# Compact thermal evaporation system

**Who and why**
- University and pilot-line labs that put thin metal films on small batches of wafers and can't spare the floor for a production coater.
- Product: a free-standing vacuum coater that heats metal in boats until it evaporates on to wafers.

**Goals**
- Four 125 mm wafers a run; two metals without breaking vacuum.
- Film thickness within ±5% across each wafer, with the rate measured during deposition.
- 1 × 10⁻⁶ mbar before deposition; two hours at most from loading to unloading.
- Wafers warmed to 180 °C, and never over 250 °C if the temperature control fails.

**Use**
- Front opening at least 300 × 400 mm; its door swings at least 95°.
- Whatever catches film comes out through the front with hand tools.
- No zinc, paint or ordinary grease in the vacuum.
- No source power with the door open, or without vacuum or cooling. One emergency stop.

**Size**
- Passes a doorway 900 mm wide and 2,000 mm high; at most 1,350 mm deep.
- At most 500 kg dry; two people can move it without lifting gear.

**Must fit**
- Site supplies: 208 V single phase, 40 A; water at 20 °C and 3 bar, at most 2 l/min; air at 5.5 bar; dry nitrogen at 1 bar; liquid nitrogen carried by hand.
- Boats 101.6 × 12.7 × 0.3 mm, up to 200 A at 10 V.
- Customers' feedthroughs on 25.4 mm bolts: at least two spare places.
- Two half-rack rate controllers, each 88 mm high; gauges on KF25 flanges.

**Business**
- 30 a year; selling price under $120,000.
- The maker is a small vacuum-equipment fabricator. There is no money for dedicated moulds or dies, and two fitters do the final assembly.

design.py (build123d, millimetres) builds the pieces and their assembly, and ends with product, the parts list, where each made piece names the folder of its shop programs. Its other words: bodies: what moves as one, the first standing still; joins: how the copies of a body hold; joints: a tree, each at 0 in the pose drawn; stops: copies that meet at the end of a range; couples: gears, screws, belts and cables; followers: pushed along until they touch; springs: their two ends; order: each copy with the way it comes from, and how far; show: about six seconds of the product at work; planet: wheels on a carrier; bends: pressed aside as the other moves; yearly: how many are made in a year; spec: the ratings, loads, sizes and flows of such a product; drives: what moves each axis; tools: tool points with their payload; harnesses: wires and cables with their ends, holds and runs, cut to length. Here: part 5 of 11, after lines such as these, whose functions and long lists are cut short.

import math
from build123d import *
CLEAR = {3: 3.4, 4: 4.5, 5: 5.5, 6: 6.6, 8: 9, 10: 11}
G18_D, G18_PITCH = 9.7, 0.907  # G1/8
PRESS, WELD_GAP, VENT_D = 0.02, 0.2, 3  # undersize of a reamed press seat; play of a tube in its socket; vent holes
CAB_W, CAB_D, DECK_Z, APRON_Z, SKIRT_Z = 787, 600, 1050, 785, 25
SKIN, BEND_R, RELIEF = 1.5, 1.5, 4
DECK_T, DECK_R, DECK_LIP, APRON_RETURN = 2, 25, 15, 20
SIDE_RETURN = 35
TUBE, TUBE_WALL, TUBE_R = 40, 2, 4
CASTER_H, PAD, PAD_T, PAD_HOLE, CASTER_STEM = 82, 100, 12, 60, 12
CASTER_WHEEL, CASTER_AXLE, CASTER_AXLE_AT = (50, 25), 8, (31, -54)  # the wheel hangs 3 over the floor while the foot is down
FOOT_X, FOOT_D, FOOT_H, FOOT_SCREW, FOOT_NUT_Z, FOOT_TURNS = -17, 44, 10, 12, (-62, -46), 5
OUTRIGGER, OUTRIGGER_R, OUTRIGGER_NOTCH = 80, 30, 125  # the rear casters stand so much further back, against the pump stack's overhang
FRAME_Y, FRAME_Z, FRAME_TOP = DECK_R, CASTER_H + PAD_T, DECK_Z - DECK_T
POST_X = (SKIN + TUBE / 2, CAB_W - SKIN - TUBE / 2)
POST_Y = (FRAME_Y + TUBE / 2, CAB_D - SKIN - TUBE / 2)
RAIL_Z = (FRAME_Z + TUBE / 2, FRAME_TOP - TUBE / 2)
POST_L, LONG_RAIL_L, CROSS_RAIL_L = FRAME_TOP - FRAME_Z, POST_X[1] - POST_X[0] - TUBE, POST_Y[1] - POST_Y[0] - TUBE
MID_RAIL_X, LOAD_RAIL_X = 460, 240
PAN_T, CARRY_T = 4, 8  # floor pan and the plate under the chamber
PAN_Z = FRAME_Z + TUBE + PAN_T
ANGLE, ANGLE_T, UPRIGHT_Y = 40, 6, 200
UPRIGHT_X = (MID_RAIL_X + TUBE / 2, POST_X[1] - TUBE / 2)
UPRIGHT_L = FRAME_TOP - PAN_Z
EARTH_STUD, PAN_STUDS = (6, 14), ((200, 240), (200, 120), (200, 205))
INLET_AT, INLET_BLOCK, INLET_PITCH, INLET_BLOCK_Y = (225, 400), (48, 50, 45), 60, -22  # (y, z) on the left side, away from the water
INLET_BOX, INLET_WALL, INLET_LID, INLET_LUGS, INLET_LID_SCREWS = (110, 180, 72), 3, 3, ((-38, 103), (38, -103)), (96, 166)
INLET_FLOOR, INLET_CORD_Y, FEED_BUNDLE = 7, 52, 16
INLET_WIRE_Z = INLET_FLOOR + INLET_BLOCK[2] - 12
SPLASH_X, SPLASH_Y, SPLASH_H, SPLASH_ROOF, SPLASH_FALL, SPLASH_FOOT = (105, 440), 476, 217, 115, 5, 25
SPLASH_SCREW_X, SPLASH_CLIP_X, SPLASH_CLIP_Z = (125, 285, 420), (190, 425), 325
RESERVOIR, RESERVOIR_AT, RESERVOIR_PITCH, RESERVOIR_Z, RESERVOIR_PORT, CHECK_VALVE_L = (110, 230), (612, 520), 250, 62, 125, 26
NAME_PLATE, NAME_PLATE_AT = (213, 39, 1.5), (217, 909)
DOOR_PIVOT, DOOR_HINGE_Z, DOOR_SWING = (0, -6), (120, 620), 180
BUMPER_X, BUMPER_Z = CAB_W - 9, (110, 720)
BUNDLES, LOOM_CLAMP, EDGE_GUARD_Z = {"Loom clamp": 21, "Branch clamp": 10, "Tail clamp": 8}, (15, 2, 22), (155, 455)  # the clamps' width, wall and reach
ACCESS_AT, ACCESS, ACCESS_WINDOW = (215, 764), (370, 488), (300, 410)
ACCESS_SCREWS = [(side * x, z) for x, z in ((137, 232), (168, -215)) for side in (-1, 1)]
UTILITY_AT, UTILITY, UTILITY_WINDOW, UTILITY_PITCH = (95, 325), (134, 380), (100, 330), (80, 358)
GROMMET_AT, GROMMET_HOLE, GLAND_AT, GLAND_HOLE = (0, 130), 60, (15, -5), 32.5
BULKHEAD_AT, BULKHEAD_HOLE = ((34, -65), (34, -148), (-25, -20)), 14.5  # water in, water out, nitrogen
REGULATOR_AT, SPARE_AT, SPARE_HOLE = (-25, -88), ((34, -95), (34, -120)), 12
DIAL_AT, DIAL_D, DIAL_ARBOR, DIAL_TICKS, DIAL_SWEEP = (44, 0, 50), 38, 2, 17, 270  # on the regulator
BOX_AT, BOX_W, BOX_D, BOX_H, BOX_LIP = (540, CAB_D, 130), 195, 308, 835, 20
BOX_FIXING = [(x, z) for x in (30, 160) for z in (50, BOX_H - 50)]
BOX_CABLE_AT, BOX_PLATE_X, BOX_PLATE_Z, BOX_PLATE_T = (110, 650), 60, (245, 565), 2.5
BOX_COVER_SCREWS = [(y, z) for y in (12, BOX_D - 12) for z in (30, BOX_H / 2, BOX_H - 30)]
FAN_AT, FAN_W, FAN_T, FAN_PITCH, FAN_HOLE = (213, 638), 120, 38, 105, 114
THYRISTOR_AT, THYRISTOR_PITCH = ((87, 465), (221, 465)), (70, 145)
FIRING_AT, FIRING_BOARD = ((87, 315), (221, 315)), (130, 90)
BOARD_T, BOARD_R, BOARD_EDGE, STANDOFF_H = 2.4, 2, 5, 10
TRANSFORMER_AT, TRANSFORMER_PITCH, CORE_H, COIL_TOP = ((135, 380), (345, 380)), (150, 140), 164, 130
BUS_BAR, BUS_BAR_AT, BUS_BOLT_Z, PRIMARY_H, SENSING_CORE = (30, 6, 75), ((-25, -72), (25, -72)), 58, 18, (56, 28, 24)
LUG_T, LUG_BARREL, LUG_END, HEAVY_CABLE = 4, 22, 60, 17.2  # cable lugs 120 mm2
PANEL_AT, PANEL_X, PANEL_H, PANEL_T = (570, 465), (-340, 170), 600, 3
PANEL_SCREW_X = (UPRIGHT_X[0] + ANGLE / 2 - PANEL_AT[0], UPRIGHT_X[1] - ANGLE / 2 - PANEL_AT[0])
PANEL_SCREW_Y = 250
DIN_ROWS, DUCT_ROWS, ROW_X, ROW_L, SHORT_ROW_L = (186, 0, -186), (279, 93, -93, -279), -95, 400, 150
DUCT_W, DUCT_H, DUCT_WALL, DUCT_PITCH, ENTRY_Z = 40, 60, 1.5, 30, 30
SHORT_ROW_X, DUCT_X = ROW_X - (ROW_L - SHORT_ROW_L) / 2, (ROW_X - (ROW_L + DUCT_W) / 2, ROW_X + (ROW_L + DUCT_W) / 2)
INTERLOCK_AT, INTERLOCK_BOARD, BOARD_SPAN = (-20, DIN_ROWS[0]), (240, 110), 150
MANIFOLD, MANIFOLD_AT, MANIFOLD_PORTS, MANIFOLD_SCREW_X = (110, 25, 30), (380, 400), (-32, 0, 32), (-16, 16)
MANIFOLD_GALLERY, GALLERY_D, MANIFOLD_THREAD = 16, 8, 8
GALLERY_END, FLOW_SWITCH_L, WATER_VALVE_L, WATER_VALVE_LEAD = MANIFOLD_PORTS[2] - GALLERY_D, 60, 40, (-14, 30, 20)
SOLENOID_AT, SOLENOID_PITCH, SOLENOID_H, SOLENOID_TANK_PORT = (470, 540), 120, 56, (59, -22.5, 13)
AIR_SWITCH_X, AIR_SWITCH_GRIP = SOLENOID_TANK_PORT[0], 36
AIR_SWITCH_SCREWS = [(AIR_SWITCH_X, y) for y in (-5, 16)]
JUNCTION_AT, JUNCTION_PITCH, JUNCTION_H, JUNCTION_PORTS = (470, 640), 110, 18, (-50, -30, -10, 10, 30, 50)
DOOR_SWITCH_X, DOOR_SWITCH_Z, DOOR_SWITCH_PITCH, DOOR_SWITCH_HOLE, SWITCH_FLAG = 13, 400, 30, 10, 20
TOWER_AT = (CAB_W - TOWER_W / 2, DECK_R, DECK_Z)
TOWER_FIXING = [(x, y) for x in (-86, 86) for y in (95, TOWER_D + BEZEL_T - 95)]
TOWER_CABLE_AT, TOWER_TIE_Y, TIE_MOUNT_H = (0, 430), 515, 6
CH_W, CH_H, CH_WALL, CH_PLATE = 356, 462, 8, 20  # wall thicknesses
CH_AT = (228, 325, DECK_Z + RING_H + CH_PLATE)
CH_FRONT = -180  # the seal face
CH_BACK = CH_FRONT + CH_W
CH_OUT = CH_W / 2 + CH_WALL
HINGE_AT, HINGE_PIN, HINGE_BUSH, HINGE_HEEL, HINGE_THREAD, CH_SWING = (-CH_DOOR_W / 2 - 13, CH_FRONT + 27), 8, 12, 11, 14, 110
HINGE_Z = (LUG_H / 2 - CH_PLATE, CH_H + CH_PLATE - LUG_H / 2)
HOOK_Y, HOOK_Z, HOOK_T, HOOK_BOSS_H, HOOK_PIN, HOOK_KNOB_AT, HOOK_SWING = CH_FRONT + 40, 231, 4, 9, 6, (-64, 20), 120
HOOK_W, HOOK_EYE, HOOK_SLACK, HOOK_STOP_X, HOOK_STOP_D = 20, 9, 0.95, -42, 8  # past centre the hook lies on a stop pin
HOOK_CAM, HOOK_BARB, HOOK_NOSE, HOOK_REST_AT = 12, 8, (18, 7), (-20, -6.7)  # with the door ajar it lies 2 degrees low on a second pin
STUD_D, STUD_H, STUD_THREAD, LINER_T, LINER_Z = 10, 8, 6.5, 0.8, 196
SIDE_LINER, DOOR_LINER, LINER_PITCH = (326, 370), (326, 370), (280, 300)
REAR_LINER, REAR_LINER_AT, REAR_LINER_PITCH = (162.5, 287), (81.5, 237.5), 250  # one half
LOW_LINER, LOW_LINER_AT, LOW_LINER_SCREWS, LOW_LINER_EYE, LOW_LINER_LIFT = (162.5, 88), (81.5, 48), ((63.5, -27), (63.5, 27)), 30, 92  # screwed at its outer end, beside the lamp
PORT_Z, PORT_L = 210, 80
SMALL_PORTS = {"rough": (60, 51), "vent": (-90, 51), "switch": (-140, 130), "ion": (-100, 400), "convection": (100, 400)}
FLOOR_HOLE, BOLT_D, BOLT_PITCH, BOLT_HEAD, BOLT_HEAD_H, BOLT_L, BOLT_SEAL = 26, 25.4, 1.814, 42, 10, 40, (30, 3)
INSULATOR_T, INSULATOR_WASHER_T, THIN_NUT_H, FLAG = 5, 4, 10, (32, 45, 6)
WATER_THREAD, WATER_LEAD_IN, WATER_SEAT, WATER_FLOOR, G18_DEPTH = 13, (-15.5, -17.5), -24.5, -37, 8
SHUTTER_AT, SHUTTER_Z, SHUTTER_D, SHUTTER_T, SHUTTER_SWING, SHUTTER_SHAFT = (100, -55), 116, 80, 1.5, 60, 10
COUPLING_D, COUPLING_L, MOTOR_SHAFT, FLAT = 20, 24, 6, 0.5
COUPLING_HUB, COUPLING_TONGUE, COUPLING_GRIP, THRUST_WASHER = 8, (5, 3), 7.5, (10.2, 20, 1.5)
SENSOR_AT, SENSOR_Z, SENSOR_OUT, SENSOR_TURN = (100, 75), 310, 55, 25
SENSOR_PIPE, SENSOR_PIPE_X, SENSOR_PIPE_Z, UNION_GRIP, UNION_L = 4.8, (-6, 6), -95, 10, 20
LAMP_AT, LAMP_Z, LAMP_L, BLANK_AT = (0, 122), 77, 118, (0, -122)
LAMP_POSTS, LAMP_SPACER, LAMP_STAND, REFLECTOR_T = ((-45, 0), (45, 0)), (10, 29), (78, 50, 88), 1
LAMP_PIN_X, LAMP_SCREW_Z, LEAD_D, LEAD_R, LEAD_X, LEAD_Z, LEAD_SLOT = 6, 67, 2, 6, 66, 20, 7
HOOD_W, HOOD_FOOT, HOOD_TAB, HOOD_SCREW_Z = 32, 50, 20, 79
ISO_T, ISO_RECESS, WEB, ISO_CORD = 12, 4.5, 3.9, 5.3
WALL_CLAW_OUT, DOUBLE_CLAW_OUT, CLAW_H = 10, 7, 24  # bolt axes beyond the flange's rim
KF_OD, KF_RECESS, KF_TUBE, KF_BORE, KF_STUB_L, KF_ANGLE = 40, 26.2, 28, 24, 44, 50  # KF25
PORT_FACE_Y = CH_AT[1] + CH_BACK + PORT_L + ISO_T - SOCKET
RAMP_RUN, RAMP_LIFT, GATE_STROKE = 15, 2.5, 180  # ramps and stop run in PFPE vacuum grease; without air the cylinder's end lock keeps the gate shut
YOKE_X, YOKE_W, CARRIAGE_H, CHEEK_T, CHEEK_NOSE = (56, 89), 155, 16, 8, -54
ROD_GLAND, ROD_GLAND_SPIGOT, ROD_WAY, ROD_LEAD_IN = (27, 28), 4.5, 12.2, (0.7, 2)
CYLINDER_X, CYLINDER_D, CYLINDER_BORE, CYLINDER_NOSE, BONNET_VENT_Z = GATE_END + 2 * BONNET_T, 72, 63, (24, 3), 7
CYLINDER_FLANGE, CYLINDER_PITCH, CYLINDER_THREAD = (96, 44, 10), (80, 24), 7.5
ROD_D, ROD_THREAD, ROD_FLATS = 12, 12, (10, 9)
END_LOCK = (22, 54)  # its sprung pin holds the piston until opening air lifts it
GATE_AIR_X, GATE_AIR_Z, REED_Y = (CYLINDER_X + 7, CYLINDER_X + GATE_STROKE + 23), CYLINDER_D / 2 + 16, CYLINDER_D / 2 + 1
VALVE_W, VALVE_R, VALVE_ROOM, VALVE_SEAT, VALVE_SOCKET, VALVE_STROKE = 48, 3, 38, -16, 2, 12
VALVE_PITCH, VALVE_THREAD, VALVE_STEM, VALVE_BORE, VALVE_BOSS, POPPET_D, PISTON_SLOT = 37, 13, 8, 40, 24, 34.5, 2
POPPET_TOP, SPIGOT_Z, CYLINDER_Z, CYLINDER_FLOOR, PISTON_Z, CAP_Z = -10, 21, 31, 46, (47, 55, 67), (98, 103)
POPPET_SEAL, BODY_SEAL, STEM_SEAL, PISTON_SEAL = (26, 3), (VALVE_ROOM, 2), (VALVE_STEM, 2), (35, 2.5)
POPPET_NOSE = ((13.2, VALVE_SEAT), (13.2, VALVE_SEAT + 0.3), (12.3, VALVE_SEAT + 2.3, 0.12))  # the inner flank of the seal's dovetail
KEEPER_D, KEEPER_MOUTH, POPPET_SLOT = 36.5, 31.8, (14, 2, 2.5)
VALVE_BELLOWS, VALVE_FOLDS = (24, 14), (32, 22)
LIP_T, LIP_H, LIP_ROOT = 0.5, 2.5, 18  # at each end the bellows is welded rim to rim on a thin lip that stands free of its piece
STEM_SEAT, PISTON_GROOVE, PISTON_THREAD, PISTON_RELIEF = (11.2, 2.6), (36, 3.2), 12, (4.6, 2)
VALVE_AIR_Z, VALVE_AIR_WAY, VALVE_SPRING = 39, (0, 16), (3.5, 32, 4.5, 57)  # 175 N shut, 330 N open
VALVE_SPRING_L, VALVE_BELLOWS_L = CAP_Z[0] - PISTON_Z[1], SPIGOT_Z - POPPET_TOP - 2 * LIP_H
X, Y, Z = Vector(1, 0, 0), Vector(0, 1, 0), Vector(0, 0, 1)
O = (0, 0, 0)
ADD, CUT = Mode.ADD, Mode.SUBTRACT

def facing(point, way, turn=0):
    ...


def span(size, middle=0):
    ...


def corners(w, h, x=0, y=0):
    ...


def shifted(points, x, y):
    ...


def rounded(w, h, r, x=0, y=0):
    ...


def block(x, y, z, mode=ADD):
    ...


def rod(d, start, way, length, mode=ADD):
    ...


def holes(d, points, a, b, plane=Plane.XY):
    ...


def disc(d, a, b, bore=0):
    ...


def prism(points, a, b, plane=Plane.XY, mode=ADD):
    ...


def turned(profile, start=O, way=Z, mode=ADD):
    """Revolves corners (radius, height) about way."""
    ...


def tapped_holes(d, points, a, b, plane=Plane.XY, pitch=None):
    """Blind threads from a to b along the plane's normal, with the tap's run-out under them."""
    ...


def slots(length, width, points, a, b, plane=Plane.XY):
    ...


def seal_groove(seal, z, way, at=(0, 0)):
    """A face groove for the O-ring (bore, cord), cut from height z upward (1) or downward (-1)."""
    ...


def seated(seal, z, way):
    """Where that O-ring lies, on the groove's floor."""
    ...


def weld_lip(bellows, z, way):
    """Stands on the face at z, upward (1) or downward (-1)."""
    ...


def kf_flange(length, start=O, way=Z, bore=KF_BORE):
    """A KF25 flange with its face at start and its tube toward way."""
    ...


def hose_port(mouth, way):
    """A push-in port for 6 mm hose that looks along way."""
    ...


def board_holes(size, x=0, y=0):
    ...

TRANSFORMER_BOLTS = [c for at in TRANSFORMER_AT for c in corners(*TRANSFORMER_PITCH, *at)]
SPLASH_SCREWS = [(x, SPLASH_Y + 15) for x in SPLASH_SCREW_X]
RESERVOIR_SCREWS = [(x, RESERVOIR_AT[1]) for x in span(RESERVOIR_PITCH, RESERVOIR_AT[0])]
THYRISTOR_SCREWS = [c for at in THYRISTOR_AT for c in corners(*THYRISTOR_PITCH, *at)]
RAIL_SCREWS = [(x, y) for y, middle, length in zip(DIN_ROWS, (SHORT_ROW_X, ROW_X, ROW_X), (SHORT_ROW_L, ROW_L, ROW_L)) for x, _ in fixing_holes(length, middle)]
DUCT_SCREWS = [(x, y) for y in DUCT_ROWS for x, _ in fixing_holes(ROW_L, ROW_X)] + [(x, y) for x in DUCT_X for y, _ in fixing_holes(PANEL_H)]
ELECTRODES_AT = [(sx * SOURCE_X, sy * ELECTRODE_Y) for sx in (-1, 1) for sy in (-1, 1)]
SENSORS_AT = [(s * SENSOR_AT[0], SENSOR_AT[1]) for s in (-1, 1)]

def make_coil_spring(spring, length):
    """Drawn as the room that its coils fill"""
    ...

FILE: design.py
def make_gate_cylinder():
    with BuildPart() as p:
        nose, rod_way, front, back = CYLINDER_NOSE[0] / 2 - 0.025, ROD_D / 2 + 0.05, CYLINDER_X - CYLINDER_NOSE[1], CYLINDER_X + GATE_STROKE + 30
        turned([(0, front), (nose, front), (nose, CYLINDER_X), (CYLINDER_D / 2, CYLINDER_X), (CYLINDER_D / 2, back, 3), (0, back)], O, X)
        prism(rounded(*CYLINDER_FLANGE[:2], 4), 0, CYLINDER_FLANGE[2], Plane.YZ.offset(CYLINDER_X))
        holes(CLEAR[5], corners(*CYLINDER_PITCH), 0, CYLINDER_FLANGE[2], Plane.YZ.offset(CYLINDER_X))
        for x in GATE_AIR_X:
            hose_port((x, 0, GATE_AIR_Z), Z)
        rod(END_LOCK[0], (CYLINDER_X + 22, 0, 0), -Z, END_LOCK[1])
        block(GATE_AIR_X, (-REED_Y - 1, 3 - REED_Y), span(6))  # rail with a reed switch at each end of the stroke
        for x, way in zip(GATE_AIR_X, (1, -1)):
            block((x + 4 * way, x + 28 * way), (-REED_Y - 5, -REED_Y), span(8))
        turned([(0, front), (rod_way, front), (rod_way, CYLINDER_X + 10), (CYLINDER_BORE / 2, CYLINDER_X + 10), (CYLINDER_BORE / 2, back - 8), (0, back - 8)], O, X, CUT)
    return p.part


def make_gate_piston():
    """The rod's spanner flats stop short of the gland; its tip is tapered to pass the seals."""
    with BuildPart() as p:
        tip, face, r, shank, (flare, lead) = YOKE_X[1], CYLINDER_X + 10, CYLINDER_BORE / 2 - 0.05, ROD_D / 2, ROD_LEAD_IN
        turned([(0, tip + ROD_THREAD), (2.5, tip + ROD_THREAD), (2.5, tip), (shank - flare, tip), (shank, tip + lead), (shank, face), (r, face), (r, face + 12), (0, face + 12)], O, X)
        for side in (-1, 1):
            block((tip, tip + ROD_FLATS[1]), (side * ROD_FLATS[0] / 2, side * ROD_D), span(ROD_D), CUT)
    return p.part


# ======== KF25 angle valve: one port along -z, one along +x; air lifts the poppet and a spring shuts it ========
VALVE_SCREWS = corners(VALVE_PITCH, VALVE_PITCH)


def valve_block(a, b):
    prism(rounded(VALVE_W, VALVE_W, VALVE_R), a, b)


def make_valve_body():
    with BuildPart() as p:
        half = VALVE_W / 2
        valve_block(-half, half)
        holes(VALVE_ROOM, [(0, 0)], VALVE_SEAT, half)
        seal_groove(BODY_SEAL, half, -1)
        for way in (-Z, X):
            rod(KF_BORE, O, way, half, CUT)
            rod(KF_TUBE + WELD_GAP, way * half, -way, VALVE_SOCKET, CUT)
        tapped_holes(5, VALVE_SCREWS, half, half - VALVE_THREAD)
    return p.part


def make_valve_stub():
    with BuildPart() as p:
        kf_flange(KF_ANGLE - VALVE_W / 2 + VALVE_SOCKET)  # KF25
    return p.part


def make_valve_poppet():
    """A screwdriver through the port holds it by its slot while the piston is screwed on or off, so the bellows takes no torque."""
    with BuildPart() as p:
        r, neck, shoulder = VALVE_STEM / 2 - 0.025, PISTON_RELIEF[0] / 2, PISTON_Z[0]
        stud, end = shoulder + PISTON_RELIEF[1], shoulder + PISTON_THREAD - 2
        turned([(0, VALVE_SEAT), *POPPET_NOSE, (POPPET_D / 2, POPPET_NOSE[-1][1]), (POPPET_D / 2, POPPET_TOP), (r, POPPET_TOP), (r, shoulder - 1), (r - 0.4, shoulder), (neck, shoulder), (neck, stud), (3, stud),
                (3, end - 0.6), (2.4, end), (0, end)])
        weld_lip(VALVE_BELLOWS, POPPET_TOP, 1)
        slots(*POPPET_SLOT[:2], [(0, 0)], VALVE_SEAT, VALVE_SEAT + POPPET_SLOT[2])
    return p.part


def make_seal_keeper():
    """The outer flank of the seal's dovetail; between its tack welds the groove is vented."""
    with BuildPart() as p:
        mouth, bore, (_, land, floor) = KEEPER_MOUTH / 2, POPPET_D / 2 + 0.02, (corner[1] for corner in POPPET_NOSE)
        turned([(mouth, VALVE_SEAT), (KEEPER_D / 2, VALVE_SEAT), (KEEPER_D / 2, POPPET_TOP), (bore, POPPET_TOP), (bore, floor), (mouth, land)])
    return p.part


def make_valve_bonnet():
    """The bellows breathes through the vent."""
    with BuildPart() as p:
        valve_block(VALVE_W / 2, CYLINDER_Z)
        disc(VALVE_ROOM - 0.1, SPIGOT_Z, VALVE_W / 2)
        weld_lip(VALVE_BELLOWS, SPIGOT_Z, -1)
        holes(CLEAR[VALVE_STEM], [(0, 0)], SPIGOT_Z - LIP_H, CYLINDER_Z)
        holes(CLEAR[5], VALVE_SCREWS, SPIGOT_Z, CYLINDER_Z)
        rod(VENT_D, (0, 0, (VALVE_W / 2 + CYLINDER_Z) / 2), -Y, VALVE_W / 2, CUT)
    return p.part


def make_valve_cylinder():
    with BuildPart() as p:
        valve_block(CYLINDER_Z, CAP_Z[0])
        bore, top = VALVE_BORE / 2, CAP_Z[0]
        turned([(0, CYLINDER_FLOOR), (bore, CYLINDER_FLOOR), (bore, top - 2), (bore + 0.7, top), (0, top)], mode=CUT)
        holes(VALVE_STEM, [(0, 0)], CYLINDER_Z, CYLINDER_FLOOR)
        holes(STEM_SEAT[0], [(0, 0)], CYLINDER_Z, CYLINDER_Z + STEM_SEAT[1])
        holes(CLEAR[5], VALVE_SCREWS, CYLINDER_Z, top)
        tapped_holes(G18_D, [(0, VALVE_AIR_Z)], -VALVE_W / 2, G18_DEPTH - VALVE_W / 2, Plane.XZ, G18_PITCH)
        holes(VENT_D, [VALVE_AIR_WAY], VALVE_AIR_Z, CYLINDER_FLOOR)
    return p.part


def make_valve_piston():
    """Its boss guides the spring and meets the cap's at the end of the stroke."""
    with BuildPart() as p:
        low, high, boss = PISTON_Z
        disc(VALVE_BORE - 0.1, low, high)
        disc(VALVE_BOSS, high, boss)
        turned(corners(4, PISTON_GROOVE[1], PISTON_GROOVE[0] / 2 + 2, (low + high) / 2), mode=CUT)
        tapped_holes(6, [(0, 0)], low, low + PISTON_THREAD)
        block(span(VALVE_BOSS), span(PISTON_SLOT), (boss - PISTON_SLOT, boss), CUT)  # for a screwdriver
    return p.part


def make_valve_spring():
    return make_coil_spring(VALVE_SPRING, VALVE_SPRING_L)


def make_valve_bellows():
    """Edge-welded; drawn as the room that its folds fill"""
    with BuildPart() as p:
        disc(VALVE_BELLOWS[0], 0, VALVE_BELLOWS_L, VALVE_BELLOWS[1])
    return p.part


def make_valve_cap():
    with BuildPart() as p:
        valve_block(*CAP_Z)
        disc(VALVE_BOSS, PISTON_Z[2] + VALVE_STROKE, CAP_Z[0])
        holes(CLEAR[5], VALVE_SCREWS, *CAP_Z)
        holes(VENT_D, [(0, 0)], PISTON_Z[2], CAP_Z[1])
    return p.part


# ======== Where each copy stands, what joins it, and when it goes in ========
PLACES, JOINS = {}, []


def place(name, *locations):
    """Adds copies of a piece and gives their names."""
    known = PLACES.setdefault(name, [])
    known += locations
    return [f"{name}-{k + 1}" for k in range(len(known) - len(locations), len(known))]


def pattern(frame, points, z=0, way=Z):
    return [frame * facing((x, y, z), way) for x, y in points]


def location_of(copy):
    name, _, number = copy.rpartition("-")
    return PLACES[name][int(number) - 1]


def spot(frame, x=0, y=0, z=0):
    return [round(v, 3) for v in (frame * Pos(x, y, z)).position]


def aim(frame, way=Z):
    return (frame * Pos(way)).position - frame.position


def numbers(way):
    return [round(v, 6) for v in way]


def join(how, some, others):
    """Joins two lists pair by pair, or many copies to one."""
    JOINS.extend([a, b, how] for a, b in zip(some, others * len(some) if len(others) == 1 else others))


def put(copies, *moves):
    """One step; the moves lead from the copies' place outward."""
    if len(moves) == 1:
        return {"put": copies, "from": numbers(moves[0].normalized()), "travel": round(moves[0].length, 1)}
    return {"put": copies, "path": [numbers(m) for m in moves]} if moves else {"put": copies}


def axially(copies, travel, *onward):
    """Steps for copies whose last move in is along their own z; those that point the same way go in together."""
    ways = {}
    for copy in copies:
        ways.setdefault(tuple(numbers(aim(location_of(copy)))), []).append(copy)
    return [put(same, Vector(way) * travel, *onward) for way, same in ways.items()]


def stretched(copies):
    """The step for O-rings that are stretched into their grooves, or thumbed into a dovetail"""
    return {"put": copies, "in_place": "opened"}


def group(name, steps, *moves):
    return [{"group": name, "steps": steps}, put(["@" + name], *moves)]


def board_on_standoffs(name, frame, size, plate):
    """frame lies on the plate's far face. Gives the step for the standoffs and those for the board."""
    posts = place("Standoff M3x10", *pattern(frame, board_holes(size)))
    board = place(name, frame * Pos(Z=STANDOFF_H))
    screws = place("Button screw M3x6", *pattern(frame, board_holes(size), STANDOFF_H + BOARD_T))
    join("press", posts, plate)
    return axially(posts, -12), [*axially(board, 20), *axially(screws, 10)]


def bolted_lug(name, frame, bar):
    """A cable lug with bolt, spring washer and nut on a bar of that thickness."""
    return [*axially(place(name, frame), 10), *axially(place("Nut M10", frame * facing((0, 0, -bar), -Z)), 5, Z * 70),
            *axially(place("Safety washer M10", frame * Pos(Z=LUG_T)), 10), *axially(place("Hex bolt M10x20", frame * Pos(Z=LUG_T + 1)), 25)]


def earth_stud(frame, on):
    """Gives the steps that weld the stud and start its nut."""
    stud = place("Earth stud", frame)
    join("weld", stud, on)
    return axially(stud, 10) + axially(place("Nut M6", frame * Pos(Z=3)), 15)


def tie_mounts(on, *places):
    """At (point, normal, way of the bundle). Gives the copies."""
    mounts = place("Tie mount", *[Plane(at, x_dir=along.cross(normal), z_dir=normal).location for at, normal, along in places])
    join("glue", mounts, on)
    return mounts


def loom_clamp(on, at, normal, along, name="Loom clamp"):
    """Gives the steps that weld a stud, and put the clamp and its nut on it."""
    frame = Plane(at, x_dir=along.cross(normal), z_dir=normal).location
    stud = place("Clamp stud", frame * Pos(X=LOOM_CLAMP[2]))
    join("weld", stud, on)
    return axially(stud, 10) + axially(place(name, frame), 20) + axially(place("Nut M6", frame * Pos(LOOM_CLAMP[2], 0, 1 + LOOM_CLAMP[1])), 15)


def coupled(frame):
    """An Oldham coupling from a 6 shaft (above) to a 10 shaft, and its two set screws."""
    unit = place("Driven hub", frame * Rot(X=180)) + place("Coupling disc", frame) + place("Driving hub", frame)
    return unit, place("Set screw M4x5", *[frame * facing((d / 2 - FLAT + 5, 0, z), X) for d, z in zip((SHUTTER_SHAFT, MOTOR_SHAFT), span(COUPLING_L - COUPLING_HUB))])


def iso_seal(middle, size, kind="ring"):
    """The O-ring is stretched on its centring ring; the large sizes have an outer ring as well."""
    ring, seal = place(f"{size} {kind}", middle), place(f"{size} seal", middle)
    outer = [] if size == "KF25" else place(f"{size} outer ring", middle)
    join("press", seal, ring)
    join("snap", outer, seal)
    return axially(ring, 10) + axially(seal, 10) + axially(outer, 10)


def kf_seal(face):
    """The same on a KF25 face that looks along the frame's z."""
    return iso_seal(face * Pos(Z=WEB / 2), "KF25")


def kf_clamp(face, flanges):
    """The two jaws close on the flanges from opposite sides."""
    steps = []
    for name, side in (("KF25 clamp jaw", -1), ("KF25 clamp nut jaw", 1)):
        jaw = place(name, face * Pos(Z=WEB / 2))
        join("clamp", flanges, jaw)
        steps.append(put(jaw, aim(face, Y) * 22 * side))
    return steps


def kf_joint(face, stub, copies):
    """Steps that seal, set and clamp a unit, whose first copy has the flange, on a KF25 face."""
    return [*kf_seal(face), put(copies, aim(face) * 15), *kf_clamp(face, stub + copies[:1])]


def kf_valve(face, stub, name, valve, port):
    """The same for an angle valve, which is built aside."""
    return [*kf_seal(face), *group(name, valve["steps"], aim(face) * 6), *kf_clamp(face, stub + valve[port])]


def wall_claws(face, size, count, start):
    steps = []
    for k in range(count):
        frame = face * Rot(Z=start + 360 * k / count) * Pos(size[0] / 2 + WALL_CLAW_OUT, 0)
        out = aim(frame, X) * 40
        steps += axially(place("Wall claw", frame), 4, out) + axially(place("Hex bolt M10x35", frame * Pos(Z=CLAW_H)), 36, out)
    return steps


def double_claws(middle, size, count, start):
    steps = []
    for k in range(count):
        frame = middle * Rot(Z=start + 360 * k / count) * Pos(size[0] / 2 + DOUBLE_CLAW_OUT, 0)
        out, up = aim(frame, X) * 12, aim(frame) * 3
        steps += [put(place("Tapped claw jaw", frame * Rot(X=180)), -up, out), put(place("Plain claw jaw", frame), up, out), *axially(place("Hex bolt M10x45", frame * Pos(Z=CLAW_H)), 46, out * 2)]
    return steps


HOME = Location()

# ---- Cabinet weldment ----
posts = place("Post", *[Pos(x, y, FRAME_Z) for x in POST_X for y in POST_Y])
long_rails = place("Long rail", *[facing((POST_X[0] + TUBE / 2, y, z), X) for z in RAIL_Z for y in POST_Y])
side_rails = place("Cross rail", *[facing((x, POST_Y[0] + TUBE / 2, z), Y) for z in RAIL_Z for x in POST_X])
mid_rails = place("Cross rail", *[facing((x, POST_Y[0] + TUBE / 2, z), Y) for x, z in ((LOAD_RAIL_X, RAIL_Z[0]), (MID_RAIL_X, RAIL_Z[0]), (MID_RAIL_X, RAIL_Z[1]))])
PAD_CORNERS = corners(LONG_RAIL_L + 2 * TUBE, CROSS_RAIL_L + 2 * TUBE, CAB_W / 2, sum(POST_Y) / 2)
PAD_FRAMES = [Pos(x, y, CASTER_H) * Rot(Z=90 * k) for k, (x, y) in enumerate(PAD_CORNERS[:2])]
OUTRIGGER_FRAMES = [Pos(x + side * PAD_HOLE, y - PAD_HOLE + OUTRIGGER, CASTER_H) for (x, y), side in zip(PAD_CORNERS[2:], (-1, 1))]
CASTER_FRAMES = [f * Pos(PAD_HOLE, PAD_HOLE) * Rot(Z=45) for f in PAD_FRAMES] + [f * Rot(Z=-90) for f in OUTRIGGER_FRAMES]
AXLE_FRAMES, FOOT_FRAMES = ([f * at for f in CASTER_FRAMES] for at in (Plane.XZ.location * Pos(*CASTER_AXLE_AT), Pos(X=FOOT_X)))
pads, caster_stems = place("Caster pad", *PAD_FRAMES) + place("Outrigger", *OUTRIGGER_FRAMES), place("Caster stem", *CASTER_FRAMES)
casters, wheels, feet = place("Caster", *CASTER_FRAMES), place("Caster wheel", *AXLE_FRAMES), place("Caster foot", *FOOT_FRAMES)
floor_pan, pan_nuts = place("Floor pan", Pos(Z=PAN_Z - PAN_T)), place("Weld nut M8", *pattern(HOME, TRANSFORMER_BOLTS, PAN_Z - PAN_T, -Z))
chamber_plate = place("Chamber plate", Pos(*CH_AT[:2], FRAME_TOP - CARRY_T))
uprights = place("Upright", *[Pos(x, UPRIGHT_Y, PAN_Z + UPRIGHT_L / 2) * Rot(Y=180 * k) for k, x in enumerate(UPRIGHT_X)])
left_side, right_side, deck = place("Left side", HOME), place("Right side", Pos(X=CAB_W)), place("Deck", HOME)
REAR = facing((0, CAB_D, 0), -Y)
rear_panel = place("Rear panel", REAR)

BOX_FIXING_AT = shifted(BOX_FIXING, *BOX_AT[::2])
rear_nuts = place("Clinch nut M5", *pattern(REAR, shifted(ACCESS_SCREWS, *ACCESS_AT) + corners(*UTILITY_PITCH, *UTILITY_AT) + BOX_FIXING_AT, SKIN))
TOWER = Pos(*TOWER_AT)
deck_nuts = place("Clinch nut M5", *pattern(TOWER, TOWER_FIXING, -DECK_T, -Z))
LEAF_FRAMES = [Pos(*DOOR_PIVOT, z) for z in DOOR_HINGE_Z]
fixed_leaves = place("Fixed leaf", *LEAF_FRAMES)
APRON = facing(O, -Y)
name_plate = place("Name plate", APRON * Pos(*NAME_PLATE_AT))
bumpers = place("Bumper", *[facing((BUMPER_X, 0, z), Y) for z in BUMPER_Z])
deck_grommet = place("Grommet", TOWER * Pos(*TOWER_CABLE_AT))
join("weld", long_rails * 2, posts[:2] * 2 + posts[2:] * 2)  # MIG
join("weld", side_rails * 2, posts[::2] * 2 + posts[1::2] * 2)
join("weld", mid_rails * 2, [long_rails[k] for k in (0, 0, 2, 1, 1, 3)])
join("weld", pads, [posts[k] for k in (0, 2, 3, 1)])
join("weld", long_rails[:2] + uprights + pan_nuts, floor_pan)
join("weld", [side_rails[2], mid_rails[2], *long_rails[2:]], chamber_plate)
join("weld", uprights, [mid_rails[2], side_rails[3]])
join("weld", posts, left_side * 2 + right_side * 2)  # stitched from inside
join("weld", posts[1::2], rear_panel)
join("weld", left_side + right_side + long_rails[2:3], deck)
join("weld", fixed_leaves, left_side)
join("press", rear_nuts, rear_panel)
join("press", deck_nuts, deck)
join("glue", name_plate, deck)
join("glue", bumpers, right_side)
join("snap", deck_grommet, deck)
INLET_CASE = facing((SKIN, *INLET_AT), X)
INLET_LUG_FRAMES = pattern(INLET_CASE, INLET_LUGS)
inlet_studs = place("Clamp stud", *INLET_LUG_FRAMES)
join("weld", inlet_studs, left_side)
side_tie, edge_guard = tie_mounts(left_side, ((SKIN, 270, 200), X, Y)), place("Edge guard", Pos(SIDE_RETURN, SKIN / 2))
join("clamp", edge_guard, left_side)
frame_ties = tie_mounts(uprights[:1], ((UPRIGHT_X[0] + ANGLE / 2, UPRIGHT_Y, 850), -Y, X)) + tie_mounts(mid_rails[2:], *[((MID_RAIL_X, y, FRAME_TOP - TUBE), -Z, X) for y in (520, 485)])
rear_ties = tie_mounts(rear_panel, *[((x, CAB_D - SKIN, z), -Y, along) for x, z, along in ((720, 600, Z), (660, 500, Z), (480, 700, X))])
outer_ties = tie_mounts(deck, *[((x, CAB_D - 18, DECK_Z), Z, X) for x in (390, 240)]) + tie_mounts(rear_panel, ((280, CAB_D, 480), Y, X))
cabinet_steps = group("cabinet", [
    put(posts[:1]), put(side_rails[::2], Y * 50), put(posts[1:2], Y * 50), put(long_rails, X * 50), put(mid_rails, Z * 60),
    *group("pan", [put(floor_pan), *axially(pan_nuts, 10)], Z * 12, X * 800),
    put(posts[2:], X * 50), put(side_rails[1::2], X * 50), put(pads, Z * -30), put(chamber_plate, Z * 30), put(uprights, Z * 950),
    *[step for at in PAN_STUDS for step in earth_stud(Pos(*at, PAN_Z), floor_pan)],
    *loom_clamp(mid_rails[2:], (MID_RAIL_X, 440, FRAME_TOP - TUBE), -Z, -X, "Branch clamp"),
    put(left_side, X * -60), *axially(inlet_studs, 10), put(right_side, X * 60),
    *group("rear", [put(rear_panel), *axially(rear_nuts, 5)], Y * 30), *group("deck", [put(deck), *axially(deck_nuts, 5)], Z * 300),
    put(fixed_leaves, Y * -20), put(caster_stems + casters + wheels + feet, Z * -20), put(name_plate + bumpers, Y * -10), put(deck_grommet, Z * 15),
    *loom_clamp(floor_pan, (90, 80, PAN_Z), Z, Y), put(edge_guard, X * 12, Y * -20),
    *axially(side_tie, 60, Y * -320), *axially(frame_ties, 30, Z * -300, Y * -520), *axially(rear_ties, 100, X * -100, Y * -520), *axially(outer_ties, 10)])

# ---- Transformers and services ----
INLET_FRAME = INLET_CASE * Pos(0, INLET_BLOCK_Y, INLET_FLOOR) * Rot(Z=180)
INLET_GLANDS = [INLET_CASE * facing((INLET_BOX[0] / 2, INLET_CORD_Y, INLET_WIRE_Z), X), INLET_CASE * facing((0, -INLET_BOX[1] / 2, INLET_WIRE_Z), -Y)]
inlet_glands = place("Mains gland", INLET_GLANDS[0]) + place("Feed gland", INLET_GLANDS[1])
service_steps = [
    *group("inlet box", [
        put(place("Inlet box", INLET_CASE)), *axially(inlet_glands, 15), *axially(place("Gland nut", *[f * facing((0, 0, -INLET_WALL), -Z, 30) for f in INLET_GLANDS]), 14, X * 70),
        *axially(place("Inlet block", INLET_FRAME), 70), *axially(place("Button screw M4x10", *pattern(INLET_FRAME, [(x, 0) for x in span(INLET_PITCH)], 5)), 70)], X * 60, Y * -350),
    *axially(place("Nut M6", *[f * Pos(Z=4) for f in INLET_LUG_FRAMES]), 90, Y * -350)]
WATER_BLOCK = REAR * Pos(*MANIFOLD_AT, SKIN)
WATER_IN, WATER_OUT = (WATER_BLOCK * facing((side * MANIFOLD[0] / 2, 0, MANIFOLD_GALLERY), X * side) for side in (-1, 1))
WATER_PORTS = [WATER_BLOCK * facing((x, MANIFOLD[1] / 2, MANIFOLD_GALLERY), Y) for x in MANIFOLD_PORTS]
supply_port, drain_port, feed_port, return_port = manifold_ports = place("Push fitting", WATER_IN * Pos(Z=WATER_VALVE_L), WATER_OUT * Pos(Z=FLOW_SWITCH_L), *WATER_PORTS[1:])
hose_barbs = place("Hose barb", WATER_PORTS[0], WATER_BLOCK * Pos(MANIFOLD_PORTS[1], 0, MANIFOLD[2]))
service_steps += [
    *group("manifold", [put(place("Water manifold", WATER_BLOCK)), *axially(place("Water valve", WATER_IN) + place("Flow switch", WATER_OUT), 10),
                        *axially(hose_barbs + manifold_ports, 10)], Y * -100, X * -150, Y * -520),
    *axially(place("Button screw M5x8", *pattern(WATER_BLOCK, [(x, 0) for x in MANIFOLD_SCREW_X], -SKIN, -Z)), 10)]
SOLENOIDS, JUNCTION = REAR * Pos(*SOLENOID_AT, SKIN), REAR * Pos(*JUNCTION_AT, SKIN)
DOOR_SWITCH = APRON * Pos(CAB_W - DOOR_SWITCH_X, DOOR_SWITCH_Z, -SKIN)
UTILITIES = facing((UTILITY_AT[0], CAB_D, UTILITY_AT[1]), Y)
utility_plate, utility_grommet = place("Utility plate", UTILITIES), place("Grommet", UTILITIES * Pos(*GROMMET_AT, DECK_T))
REGULATOR = UTILITIES * Pos(*REGULATOR_AT, DECK_T)
regulator = place("Air regulator", REGULATOR) + place("Regulator dial", REGULATOR * Pos(*DIAL_AT) * Rot(Y=90)) + place("Regulator needle", REGULATOR * Pos(*DIAL_AT) * Rot(Y=90))
join("press", regulator[1:], regulator[:1])
join("snap", utility_grommet, utility_plate)
site_gland, check_valve = place("Mains gland", UTILITIES * Pos(*GLAND_AT, DECK_T)), place("Check valve", REGULATOR * facing((0, 0, -22), -Z))
join("press", check_valve, regulator[:1])  # push-in
service_steps += [
    *group("solenoids", [put(place("Solenoid bank", SOLENOIDS) + place("Air switch", SOLENOIDS)),
                         *axially(place("Cap screw M5x20", *pattern(SOLENOIDS, AIR_SWITCH_SCREWS, AIR_SWITCH_GRIP)), 40)], Y * -100, X * -150, Y * -520),
    *axially(place("Button screw M5x8", *pattern(SOLENOIDS, [(x, 0) for x in span(SOLENOID_PITCH)], -SKIN, -Z)), 10),
    put(place("Junction box", JUNCTION), Y * -100, X * -150, Y * -520), *axially(place("Button screw M5x8", *pattern(JUNCTION, [(x, 0) for x in span(JUNCTION_PITCH)], -SKIN, -Z)), 10),
    *group("utilities", [
        put(utility_plate),
        *axially(utility_grommet + place("Bulkhead", *pattern(UTILITIES, BULKHEAD_AT, DECK_T)) + site_gland, 25), put(regulator, Y * 25),
        *axially(place("Thin nut M14", *pattern(UTILITIES, [*BULKHEAD_AT, REGULATOR_AT], 0, -Z)) + place("Gland nut", UTILITIES * facing((*GLAND_AT, 0), -Z)), 25),
        *axially(check_valve, 20)], Y * 60),
    *axially(place("Button screw M5x8", *pattern(UTILITIES, corners(*UTILITY_PITCH), DECK_T)), 10)]
TANK = Pos(*RESERVOIR_AT, PAN_Z)
splash_screen, tank_port = place("Splash screen", Pos(Z=PAN_Z)), place("Push fitting", TANK * Pos(Z=RESERVOIR_PORT))
screen_clamps = [step for x, name in zip(SPLASH_CLIP_X, ("Tail clamp", "Branch clamp")) for step in loom_clamp(splash_screen, (x, SPLASH_Y, SPLASH_CLIP_Z), -Y, X, name)]
service_steps += [
    put(place("Air reservoir", TANK), Z * 60, X * -300, Y * -620), *axially(tank_port, 10),
    *axially(place("Button screw M5x8", *pattern(HOME, RESERVOIR_SCREWS, PAN_Z + 3)), 180, X * -100, Y * -620)]
for k, at in enumerate(TRANSFORMER_AT):
    frame = Pos(*at, PAN_Z)
    bus_bars = place("Transformer lug", *pattern(frame, BUS_BAR_AT, COIL_TOP))
    unit = place("Transformer core", frame) + place("Transformer coil", frame) + bus_bars + place("Primary block", frame * Pos(Z=CORE_H) * Rot(Z=180))
    sensor = place("Current transformer", location_of(bus_bars[1]))
    join("press", sensor, bus_bars[1:])
    lug_steps = [step for bar in bus_bars for step in bolted_lug("Cable lug", location_of(bar) * facing((0, -BUS_BAR[1] / 2, BUS_BOLT_Z), -Y), BUS_BAR[1])]
    service_steps += [*group(f"transformer {k + 1}", [put(unit), put(sensor, Z * 80), *lug_steps], Z * 30, X * (10 if k else 45), Y * -520),
                      *axially(place("Safety washer M8", *pattern(frame, corners(*TRANSFORMER_PITCH), 4)), 280, X * 25, Y * -520),
                      *axially(place("Hex bolt M8x16", *pattern(frame, corners(*TRANSFORMER_PITCH), 4.8)), 280, X * 25, Y * -520)]
service_steps += [*group("splash screen", [put(splash_screen), *screen_clamps], Z * 280, Y * -540),
                  *axially(place("Button screw M5x8", *pattern(HOME, SPLASH_SCREWS, PAN_Z + SKIN)), 300, Y * -600)]

# ---- Control plate ----
CONTROLS = facing((PANEL_AT[0], UPRIGHT_Y - PANEL_T, PANEL_AT[1]), -Y)
RAIL_UNITS = {  # tag: piece, row and x
    "X1": ("Mains terminals", 0, -258), "K6": ("Contactor", 0, -187), "F1": ("Thermal cut out", 0, -155),
    "K4": ("Contactor", 1, -270), "K5": ("Heater relay", 1, -217), "G1": ("Power supply", 1, -132), "A1": ("Logic controller", 1, 0), "A2": ("Motor driver", 1, 90),
    "Q1": ("Main breaker", 2, -277.5), "K1": ("Main contactor", 2, -232.5),
    **{f"Q{n}": (f"{use} breaker", 2, 35 * k - 187.5) for k, (n, use) in enumerate(((6, "Control"), (2, "Branch"), (3, "Branch"), (4, "Control")))},
    "Q5": ("Pump breaker", 2, -42.5), "Q7": ("Lamp breaker", 2, -2.5), "K2": ("Contactor", 2, 37.5), "K3": ("Contactor", 2, 82.5)}
control_plate = place("Control plate", CONTROLS)
din_rails = place("Short DIN rail", CONTROLS * Pos(SHORT_ROW_X, DIN_ROWS[0])) + place("DIN rail", *[CONTROLS * Pos(ROW_X, y) for y in DIN_ROWS[1:]])
ducts, long_ducts = place("Wire duct", *[CONTROLS * Pos(ROW_X, y) for y in DUCT_ROWS]), place("Long duct", *[CONTROLS * Pos(X=x) * Rot(Z=90) for x in DUCT_X])
duct_lids = [place(name, location_of(duct) * Pos(Z=DUCT_H))[0] for name, some in (("Duct lid", ducts), ("Long duct lid", long_ducts)) for duct in some]
rail_screws = place("Button screw M4x6", *pattern(CONTROLS, RAIL_SCREWS, 1), *pattern(CONTROLS, DUCT_SCREWS, DUCT_WALL))
switchgear = {tag: place(name, CONTROLS * Pos(x, DIN_ROWS[row]))[0] for tag, (name, row, x) in RAIL_UNITS.items()}
join("snap", list(switchgear.values()) + duct_lids, [din_rails[row] for _, row, _ in RAIL_UNITS.values()] + ducts + long_ducts)
control_steps = [
    *group("controls", [put(control_plate), *sum(board_on_standoffs("Interlock board", CONTROLS * Pos(*INTERLOCK_AT, -PANEL_T), INTERLOCK_BOARD, control_plate), []),
                        *axially(din_rails + ducts, 20), *axially(long_ducts, 70), *axially(rail_screws, 70),
                        *[step for k in (0, 1) for step in axially(list(switchgear.values())[k::2], 70)]], Y * -230),
    *axially(place("Button screw M6x10", *pattern(CONTROLS, [(x, s * PANEL_SCREW_Y) for x in PANEL_SCREW_X for s in (-1, 1)])), 12),
    put(place("Door switch", DOOR_SWITCH), Y * 8, X * -60, Y * -60), *axially(place("Button screw M4x6", *pattern(DOOR_SWITCH, [(0, y) for y in span(DOOR_SWITCH_PITCH)], SKIN)), 10)]

# ---- Power box ----
BOX = Pos(*BOX_AT)
BOX_SIDE, BOX_FRONT, FAN = BOX * facing(O, X), BOX * facing(O, -Y), BOX * facing((SKIN, *FAN_AT), -X)
power_box, box_ends = place("Power box", BOX), place("Box end", BOX, BOX * Pos(Z=BOX_H - SKIN))
box_plate, plate_nuts = place("Box plate", BOX_SIDE * Pos(Z=BOX_PLATE_X)), place("Clinch nut M5", *pattern(BOX_SIDE, THYRISTOR_SCREWS, BOX_PLATE_X, -Z))
box_nuts = place("Clinch nut M5", *pattern(BOX_SIDE, BOX_COVER_SCREWS, BOX_W - 2 * SKIN, -Z))
box_grommet = place("Grommet", *pattern(BOX_FRONT, [BOX_CABLE_AT], -SKIN, -Z))
fan_frame, impeller = place("Fan frame", FAN), place("Fan impeller", FAN)
GUARD_FRAMES = [FAN * Pos(Z=SKIN), FAN * facing((0, 0, -FAN_T), -Z)]
firing = [board_on_standoffs("Firing board", BOX_SIDE * Pos(*at, BOX_PLATE_X), FIRING_BOARD, box_plate) for at in FIRING_AT]
THYRISTOR_FRAMES = pattern(BOX_SIDE, THYRISTOR_AT, BOX_PLATE_X + BOX_PLATE_T)
join("weld", box_ends + box_plate, power_box)
join("press", box_nuts, power_box)
join("press", plate_nuts, box_plate)
join("snap", box_grommet, power_box)
box_tie = tie_mounts(box_plate, (spot(BOX_SIDE, BOX_D / 2, THYRISTOR_AT[0][1], BOX_PLATE_X + BOX_PLATE_T), X, Z))
fan_tie = tie_mounts(power_box, (spot(BOX_SIDE, 100, FAN_AT[1], SKIN), X, Y))
box_steps = [
    *group("power box", [
        put(power_box), *axially(box_nuts, 5), *earth_stud(BOX * facing((140, SKIN, 730), Y), power_box),
        *group("box plate", [put(box_plate), *axially(plate_nuts, 5), *firing[0][0], *firing[1][0]], Z * -580), put(box_ends[:1], Z * -10), put(box_ends[1:], Z * 10),
        *axially(box_grommet, 12), put(fan_frame + impeller, X * 210), put(fan_tie, X * 210), *axially(place("Fan guard", *GUARD_FRAMES), 170),
        *axially(place("Button screw M4x10", *[f for guard in GUARD_FRAMES for f in pattern(guard, corners(FAN_PITCH, FAN_PITCH), 1.6)]), 170)], Y * 30),
    *axially(place("Button screw M5x8", *pattern(BOX_FRONT, BOX_FIXING, -SKIN, -Z)), 35, X * 250),
    *axially(place("Thyristor unit", *THYRISTOR_FRAMES) + box_tie, 140), *axially(place("Button screw M5x8", *[f for t in THYRISTOR_FRAMES for f in pattern(t, corners(*THYRISTOR_PITCH), 3)]), 10),
    *firing[0][1], *firing[1][1]]

# ---- Chamber weldment ----
CHAMBER = Pos(*CH_AT)
ROOF, CH_DOOR, CH_REAR = CHAMBER * Pos(Z=CH_H + CH_PLATE), CHAMBER * facing((0, CH_FRONT, CH_H / 2), -Y), CHAMBER * facing((0, CH_BACK, 0), -Y)
chamber_floor, chamber_roof = place("Chamber floor", CHAMBER), place("Chamber roof", ROOF)
side_walls = place("Side wall", *[CHAMBER * facing((x, 0, 0), X) for x in (-CH_OUT, CH_W / 2)])
rear_wall, door_flange = place("Rear wall", CH_REAR * Pos(Z=-CH_WALL)), place("Door flange", CH_DOOR)
base_ring = place("Base ring", Pos(*CH_AT[:2], DECK_Z))
PORT = facing((CH_AT[0], PORT_FACE_Y, CH_AT[2] + PORT_Z), Y)
port_tube, port_flange = place("Port tube", CHAMBER * facing((0, CH_BACK, PORT_Z), Y)), place("Weld flange", PORT * Rot(X=180))
KF_FACES = {use: CHAMBER * facing((x, CH_BACK + KF_STUB_L, z), Y) for use, (x, z) in SMALL_PORTS.items()}
stubs = {use: place("KF25 stub", face * Rot(X=180)) for use, face in KF_FACES.items()}
LINER_FRAMES = [CHAMBER * facing((x, y, LINER_Z), way) for x, y, way in ((0, CH_BACK, -Y), (-CH_W / 2, 3, X), (CH_W / 2, 3, -X), (0, CH_FRONT, Y))]
LOW_STUDS = [(side * (LOW_LINER_AT[0] + x), LOW_LINER_AT[1] + z - LINER_Z) for side in (1, -1) for x, z in LOW_LINER_SCREWS]
LINER_STUDS = [corners(2 * REAR_LINER_AT[0], REAR_LINER_PITCH, 0, REAR_LINER_AT[1] - LINER_Z) + LOW_STUDS] + [corners(*LINER_PITCH)] * 3
LOW_FRAMES = [LINER_FRAMES[0] * Pos(side * LOW_LINER_AT[0], LOW_LINER_AT[1] - LINER_Z, STUD_H) for side in (1, -1)]
low_liners = place("Right low liner", LOW_FRAMES[0]) + place("Left low liner", LOW_FRAMES[1])
REAR_HALVES = [LINER_FRAMES[0] * Pos(Z=STUD_H + LINER_T / 2) * Rot(Y=turn) * Pos(REAR_LINER_AT[0], REAR_LINER_AT[1] - LINER_Z, -LINER_T / 2) for turn in (0, 180)]
studs = [place("Liner stud", *pattern(f, points)) for f, points in zip(LINER_FRAMES, LINER_STUDS)]
liners = [place("Rear liner", *REAR_HALVES)] + [place(name, f * Pos(Z=STUD_H)) for name, f in zip(("Side liner", "Side liner", "Door liner"), LINER_FRAMES[1:])]
liner_screws = [place("Vented screw M4x6", *pattern(f, points, STUD_H + LINER_T)) for f, points in zip(LINER_FRAMES, LINER_STUDS)]
HINGE_FRAMES, HOOK = [CHAMBER * Pos(*HINGE_AT, z) for z in HINGE_Z], CHAMBER * facing((CH_OUT, HOOK_Y, HOOK_Z), X)
hinge_brackets, hook_boss = place("Hinge bracket", *HINGE_FRAMES), place("Hook boss", HOOK)
hook_stop = place("Hook stop", HOOK * Rot(Z=-HOOK_SWING) * Pos(HOOK_STOP_X, (HOOK_W + HOOK_STOP_D) / 2), HOOK * Pos(*HOOK_REST_AT))
for plate in (chamber_floor, chamber_roof):  # TIG: tight inside, stitched outside
    join("weld", side_walls + rear_wall + door_flange, plate)
join("weld", side_walls + port_tube + sum(stubs.values(), []) + studs[0], rear_wall)
join("weld", side_walls, door_flange)
join("weld", base_ring + port_flange, chamber_floor + port_tube)
join("weld", studs[1] + hinge_brackets, side_walls[:1])
join("weld", studs[2] + hook_boss + hook_stop, side_walls[1:])
weldment_steps = [
    put(chamber_floor), *earth_stud(CHAMBER * facing((0, 0, -CH_PLATE), -Z), chamber_floor), put(base_ring, Z * -20), put(side_walls, Z * 20), put(rear_wall, Y * 20), put(chamber_roof, Z * 20), put(door_flange, Y * -20),
    put(port_tube + sum(stubs.values(), []), Y * 20), put(port_flange, Y * 20), *axially(studs[0] + studs[1] + studs[2], 10), put(hinge_brackets, X * -20), put(hook_boss + hook_stop, X * 20)]

# ---- Sources, shutters and sensors ----
# What takes the coating goes in last, through the door, as it does after each cleaning.
shield_steps = [
    *[step for k in (1, 2) for step in (put(liners[k], aim(LINER_FRAMES[k]) * 3, Y * -400), *axially(liner_screws[k], 8))],
    *[put([half], Y * -3, Z * LOW_LINER_LIFT, X * -side * LOW_LINER_AT[0], Y * -400) for half, side in zip(low_liners, (1, -1))], *axially(liner_screws[0][4:], 8),
    *[put([half], Y * -3, X * -side * REAR_LINER_AT[0], Y * -400) for half, side in zip(liners[0], (1, -1))], *axially(liner_screws[0][:4], 8)]


def floor_seal(frame, way, z=0):
    """In a groove that is cut upward (1) or downward (-1) from z."""
    return put(place("Feedthrough seal", frame * seated(BOLT_SEAL, z, way)), Z * 10)


def floor_nut(frame):
    return place("Feedthrough nut", frame * facing((0, 0, -CH_PLATE), -Z))


def blanked(frame):
    """Steps that shut a spare hole from inside; the frame's z looks into the chamber."""
    back = frame * facing((0, 0, -CH_PLATE), -Z)
    return [*axially(place("Feedthrough seal", frame * seated(BOLT_SEAL, 0, 1)), 10), *axially(place("Blank plug", frame), 50),
            *axially(place("Plug washer", back), 30), *axially(place("Hex bolt M10x16", back * Pos(Z=3)), 30)]


LAMP, BLANK = CHAMBER * Pos(*LAMP_AT), CHAMBER * Pos(*BLANK_AT)
LAMP_ENDS = [LAMP, LAMP * Rot(Z=180)]
power_feedthrough, lamp, lamp_sockets, lamp_leads = place("Power feedthrough", LAMP), place("Lamp", LAMP), place("Lamp socket", *LAMP_ENDS), place("Nickel lead", *LAMP_ENDS)
lamp_contacts, lead_beads, pin_cap, heat_shield = place("Socket contact", *LAMP_ENDS), place("Lead beads", *LAMP_ENDS), place("Pin cap", LAMP), place("Heat shield", LAMP)
HOOD_FRAMES = [end * facing((LAMP_STAND[0] + SKIN, 0, HOOD_SCREW_Z), X) for end in LAMP_ENDS]
hood_studs = place("Liner stud", *HOOD_FRAMES)
join("crimp", lamp_leads * 2, lamp_contacts + power_feedthrough * 2)
join("rests", pin_cap, power_feedthrough)
join("weld", hood_studs, heat_shield)  # TIG
join("snap", lamp * 2, lamp_contacts)
source_steps = [floor_seal(LAMP, 1), put(power_feedthrough, Z * 88, Y * -400), put(floor_nut(LAMP), Z * -80)]
for k, end in enumerate(LAMP_ENDS):
    source_steps += group(f"lamp lead {k + 1}", [put([lamp_leads[k]]), {"put": [lead_beads[k]], "along": lamp_leads[k]}, put([lamp_sockets[k], lamp_contacts[k]], Z * 12)], aim(end, X) * 8, Z * 100, Y * -400)
source_steps += [
    put(pin_cap + place("Shield spacer", *pattern(LAMP, LAMP_POSTS)), Z * 30),
    *group("heat shield", [put(heat_shield), *axially(hood_studs, 10)], Y * -400), *axially(place("Vented screw M3x5", *[end * facing((LAMP_STAND[0] + SKIN, 0, LAMP_SCREW_Z), X) for end in LAMP_ENDS]), 8),
    put(place("Shield spacer", *pattern(LAMP, LAMP_POSTS, LAMP_SPACER[1] + SKIN)), Z * 70), put(place("Reflector", LAMP), Z * 40),
    *axially(place("Vented screw M5x70", *pattern(LAMP, LAMP_POSTS, 2 * LAMP_SPACER[1] + SKIN + REFLECTOR_T)), 110),
    put(lamp, Z * 30), put(place("Socket hood", *LAMP_ENDS), Z * 45), *axially(place("Vented screw M4x6", *[f * Pos(Z=STUD_H + REFLECTOR_T) for f in HOOD_FRAMES]), 8)]
pipe_unions = []
for x, y in SENSORS_AT:
    frame = CHAMBER * Pos(x, y) * Rot(Z=-math.copysign(SENSOR_TURN, x))
    unit = place("Crystal head", frame) + place("Crystal", frame * Pos(0, SENSOR_OUT + 2, SENSOR_Z - 7))
    unions = place("Pipe union", *[frame * facing((u, 0, SENSOR_PIPE_Z), -Z, 90) for u in SENSOR_PIPE_X])
    join("crimp", unions, unit[:1])
    pipe_unions += unions
    source_steps += [floor_seal(frame, 1), put(unit, Z * 110, Y * -400), put(floor_nut(frame), Z * -80), put(unions, Z * -20)]
ELECTRODE_FRAMES = [CHAMBER * Pos(x, y) * Rot(Z=0 if y > 0 else 180) for x, y in ELECTRODES_AT]
FLAG_Z = -CH_PLATE - INSULATOR_WASHER_T - THIN_NUT_H - FLAG[2]
head_ports = []
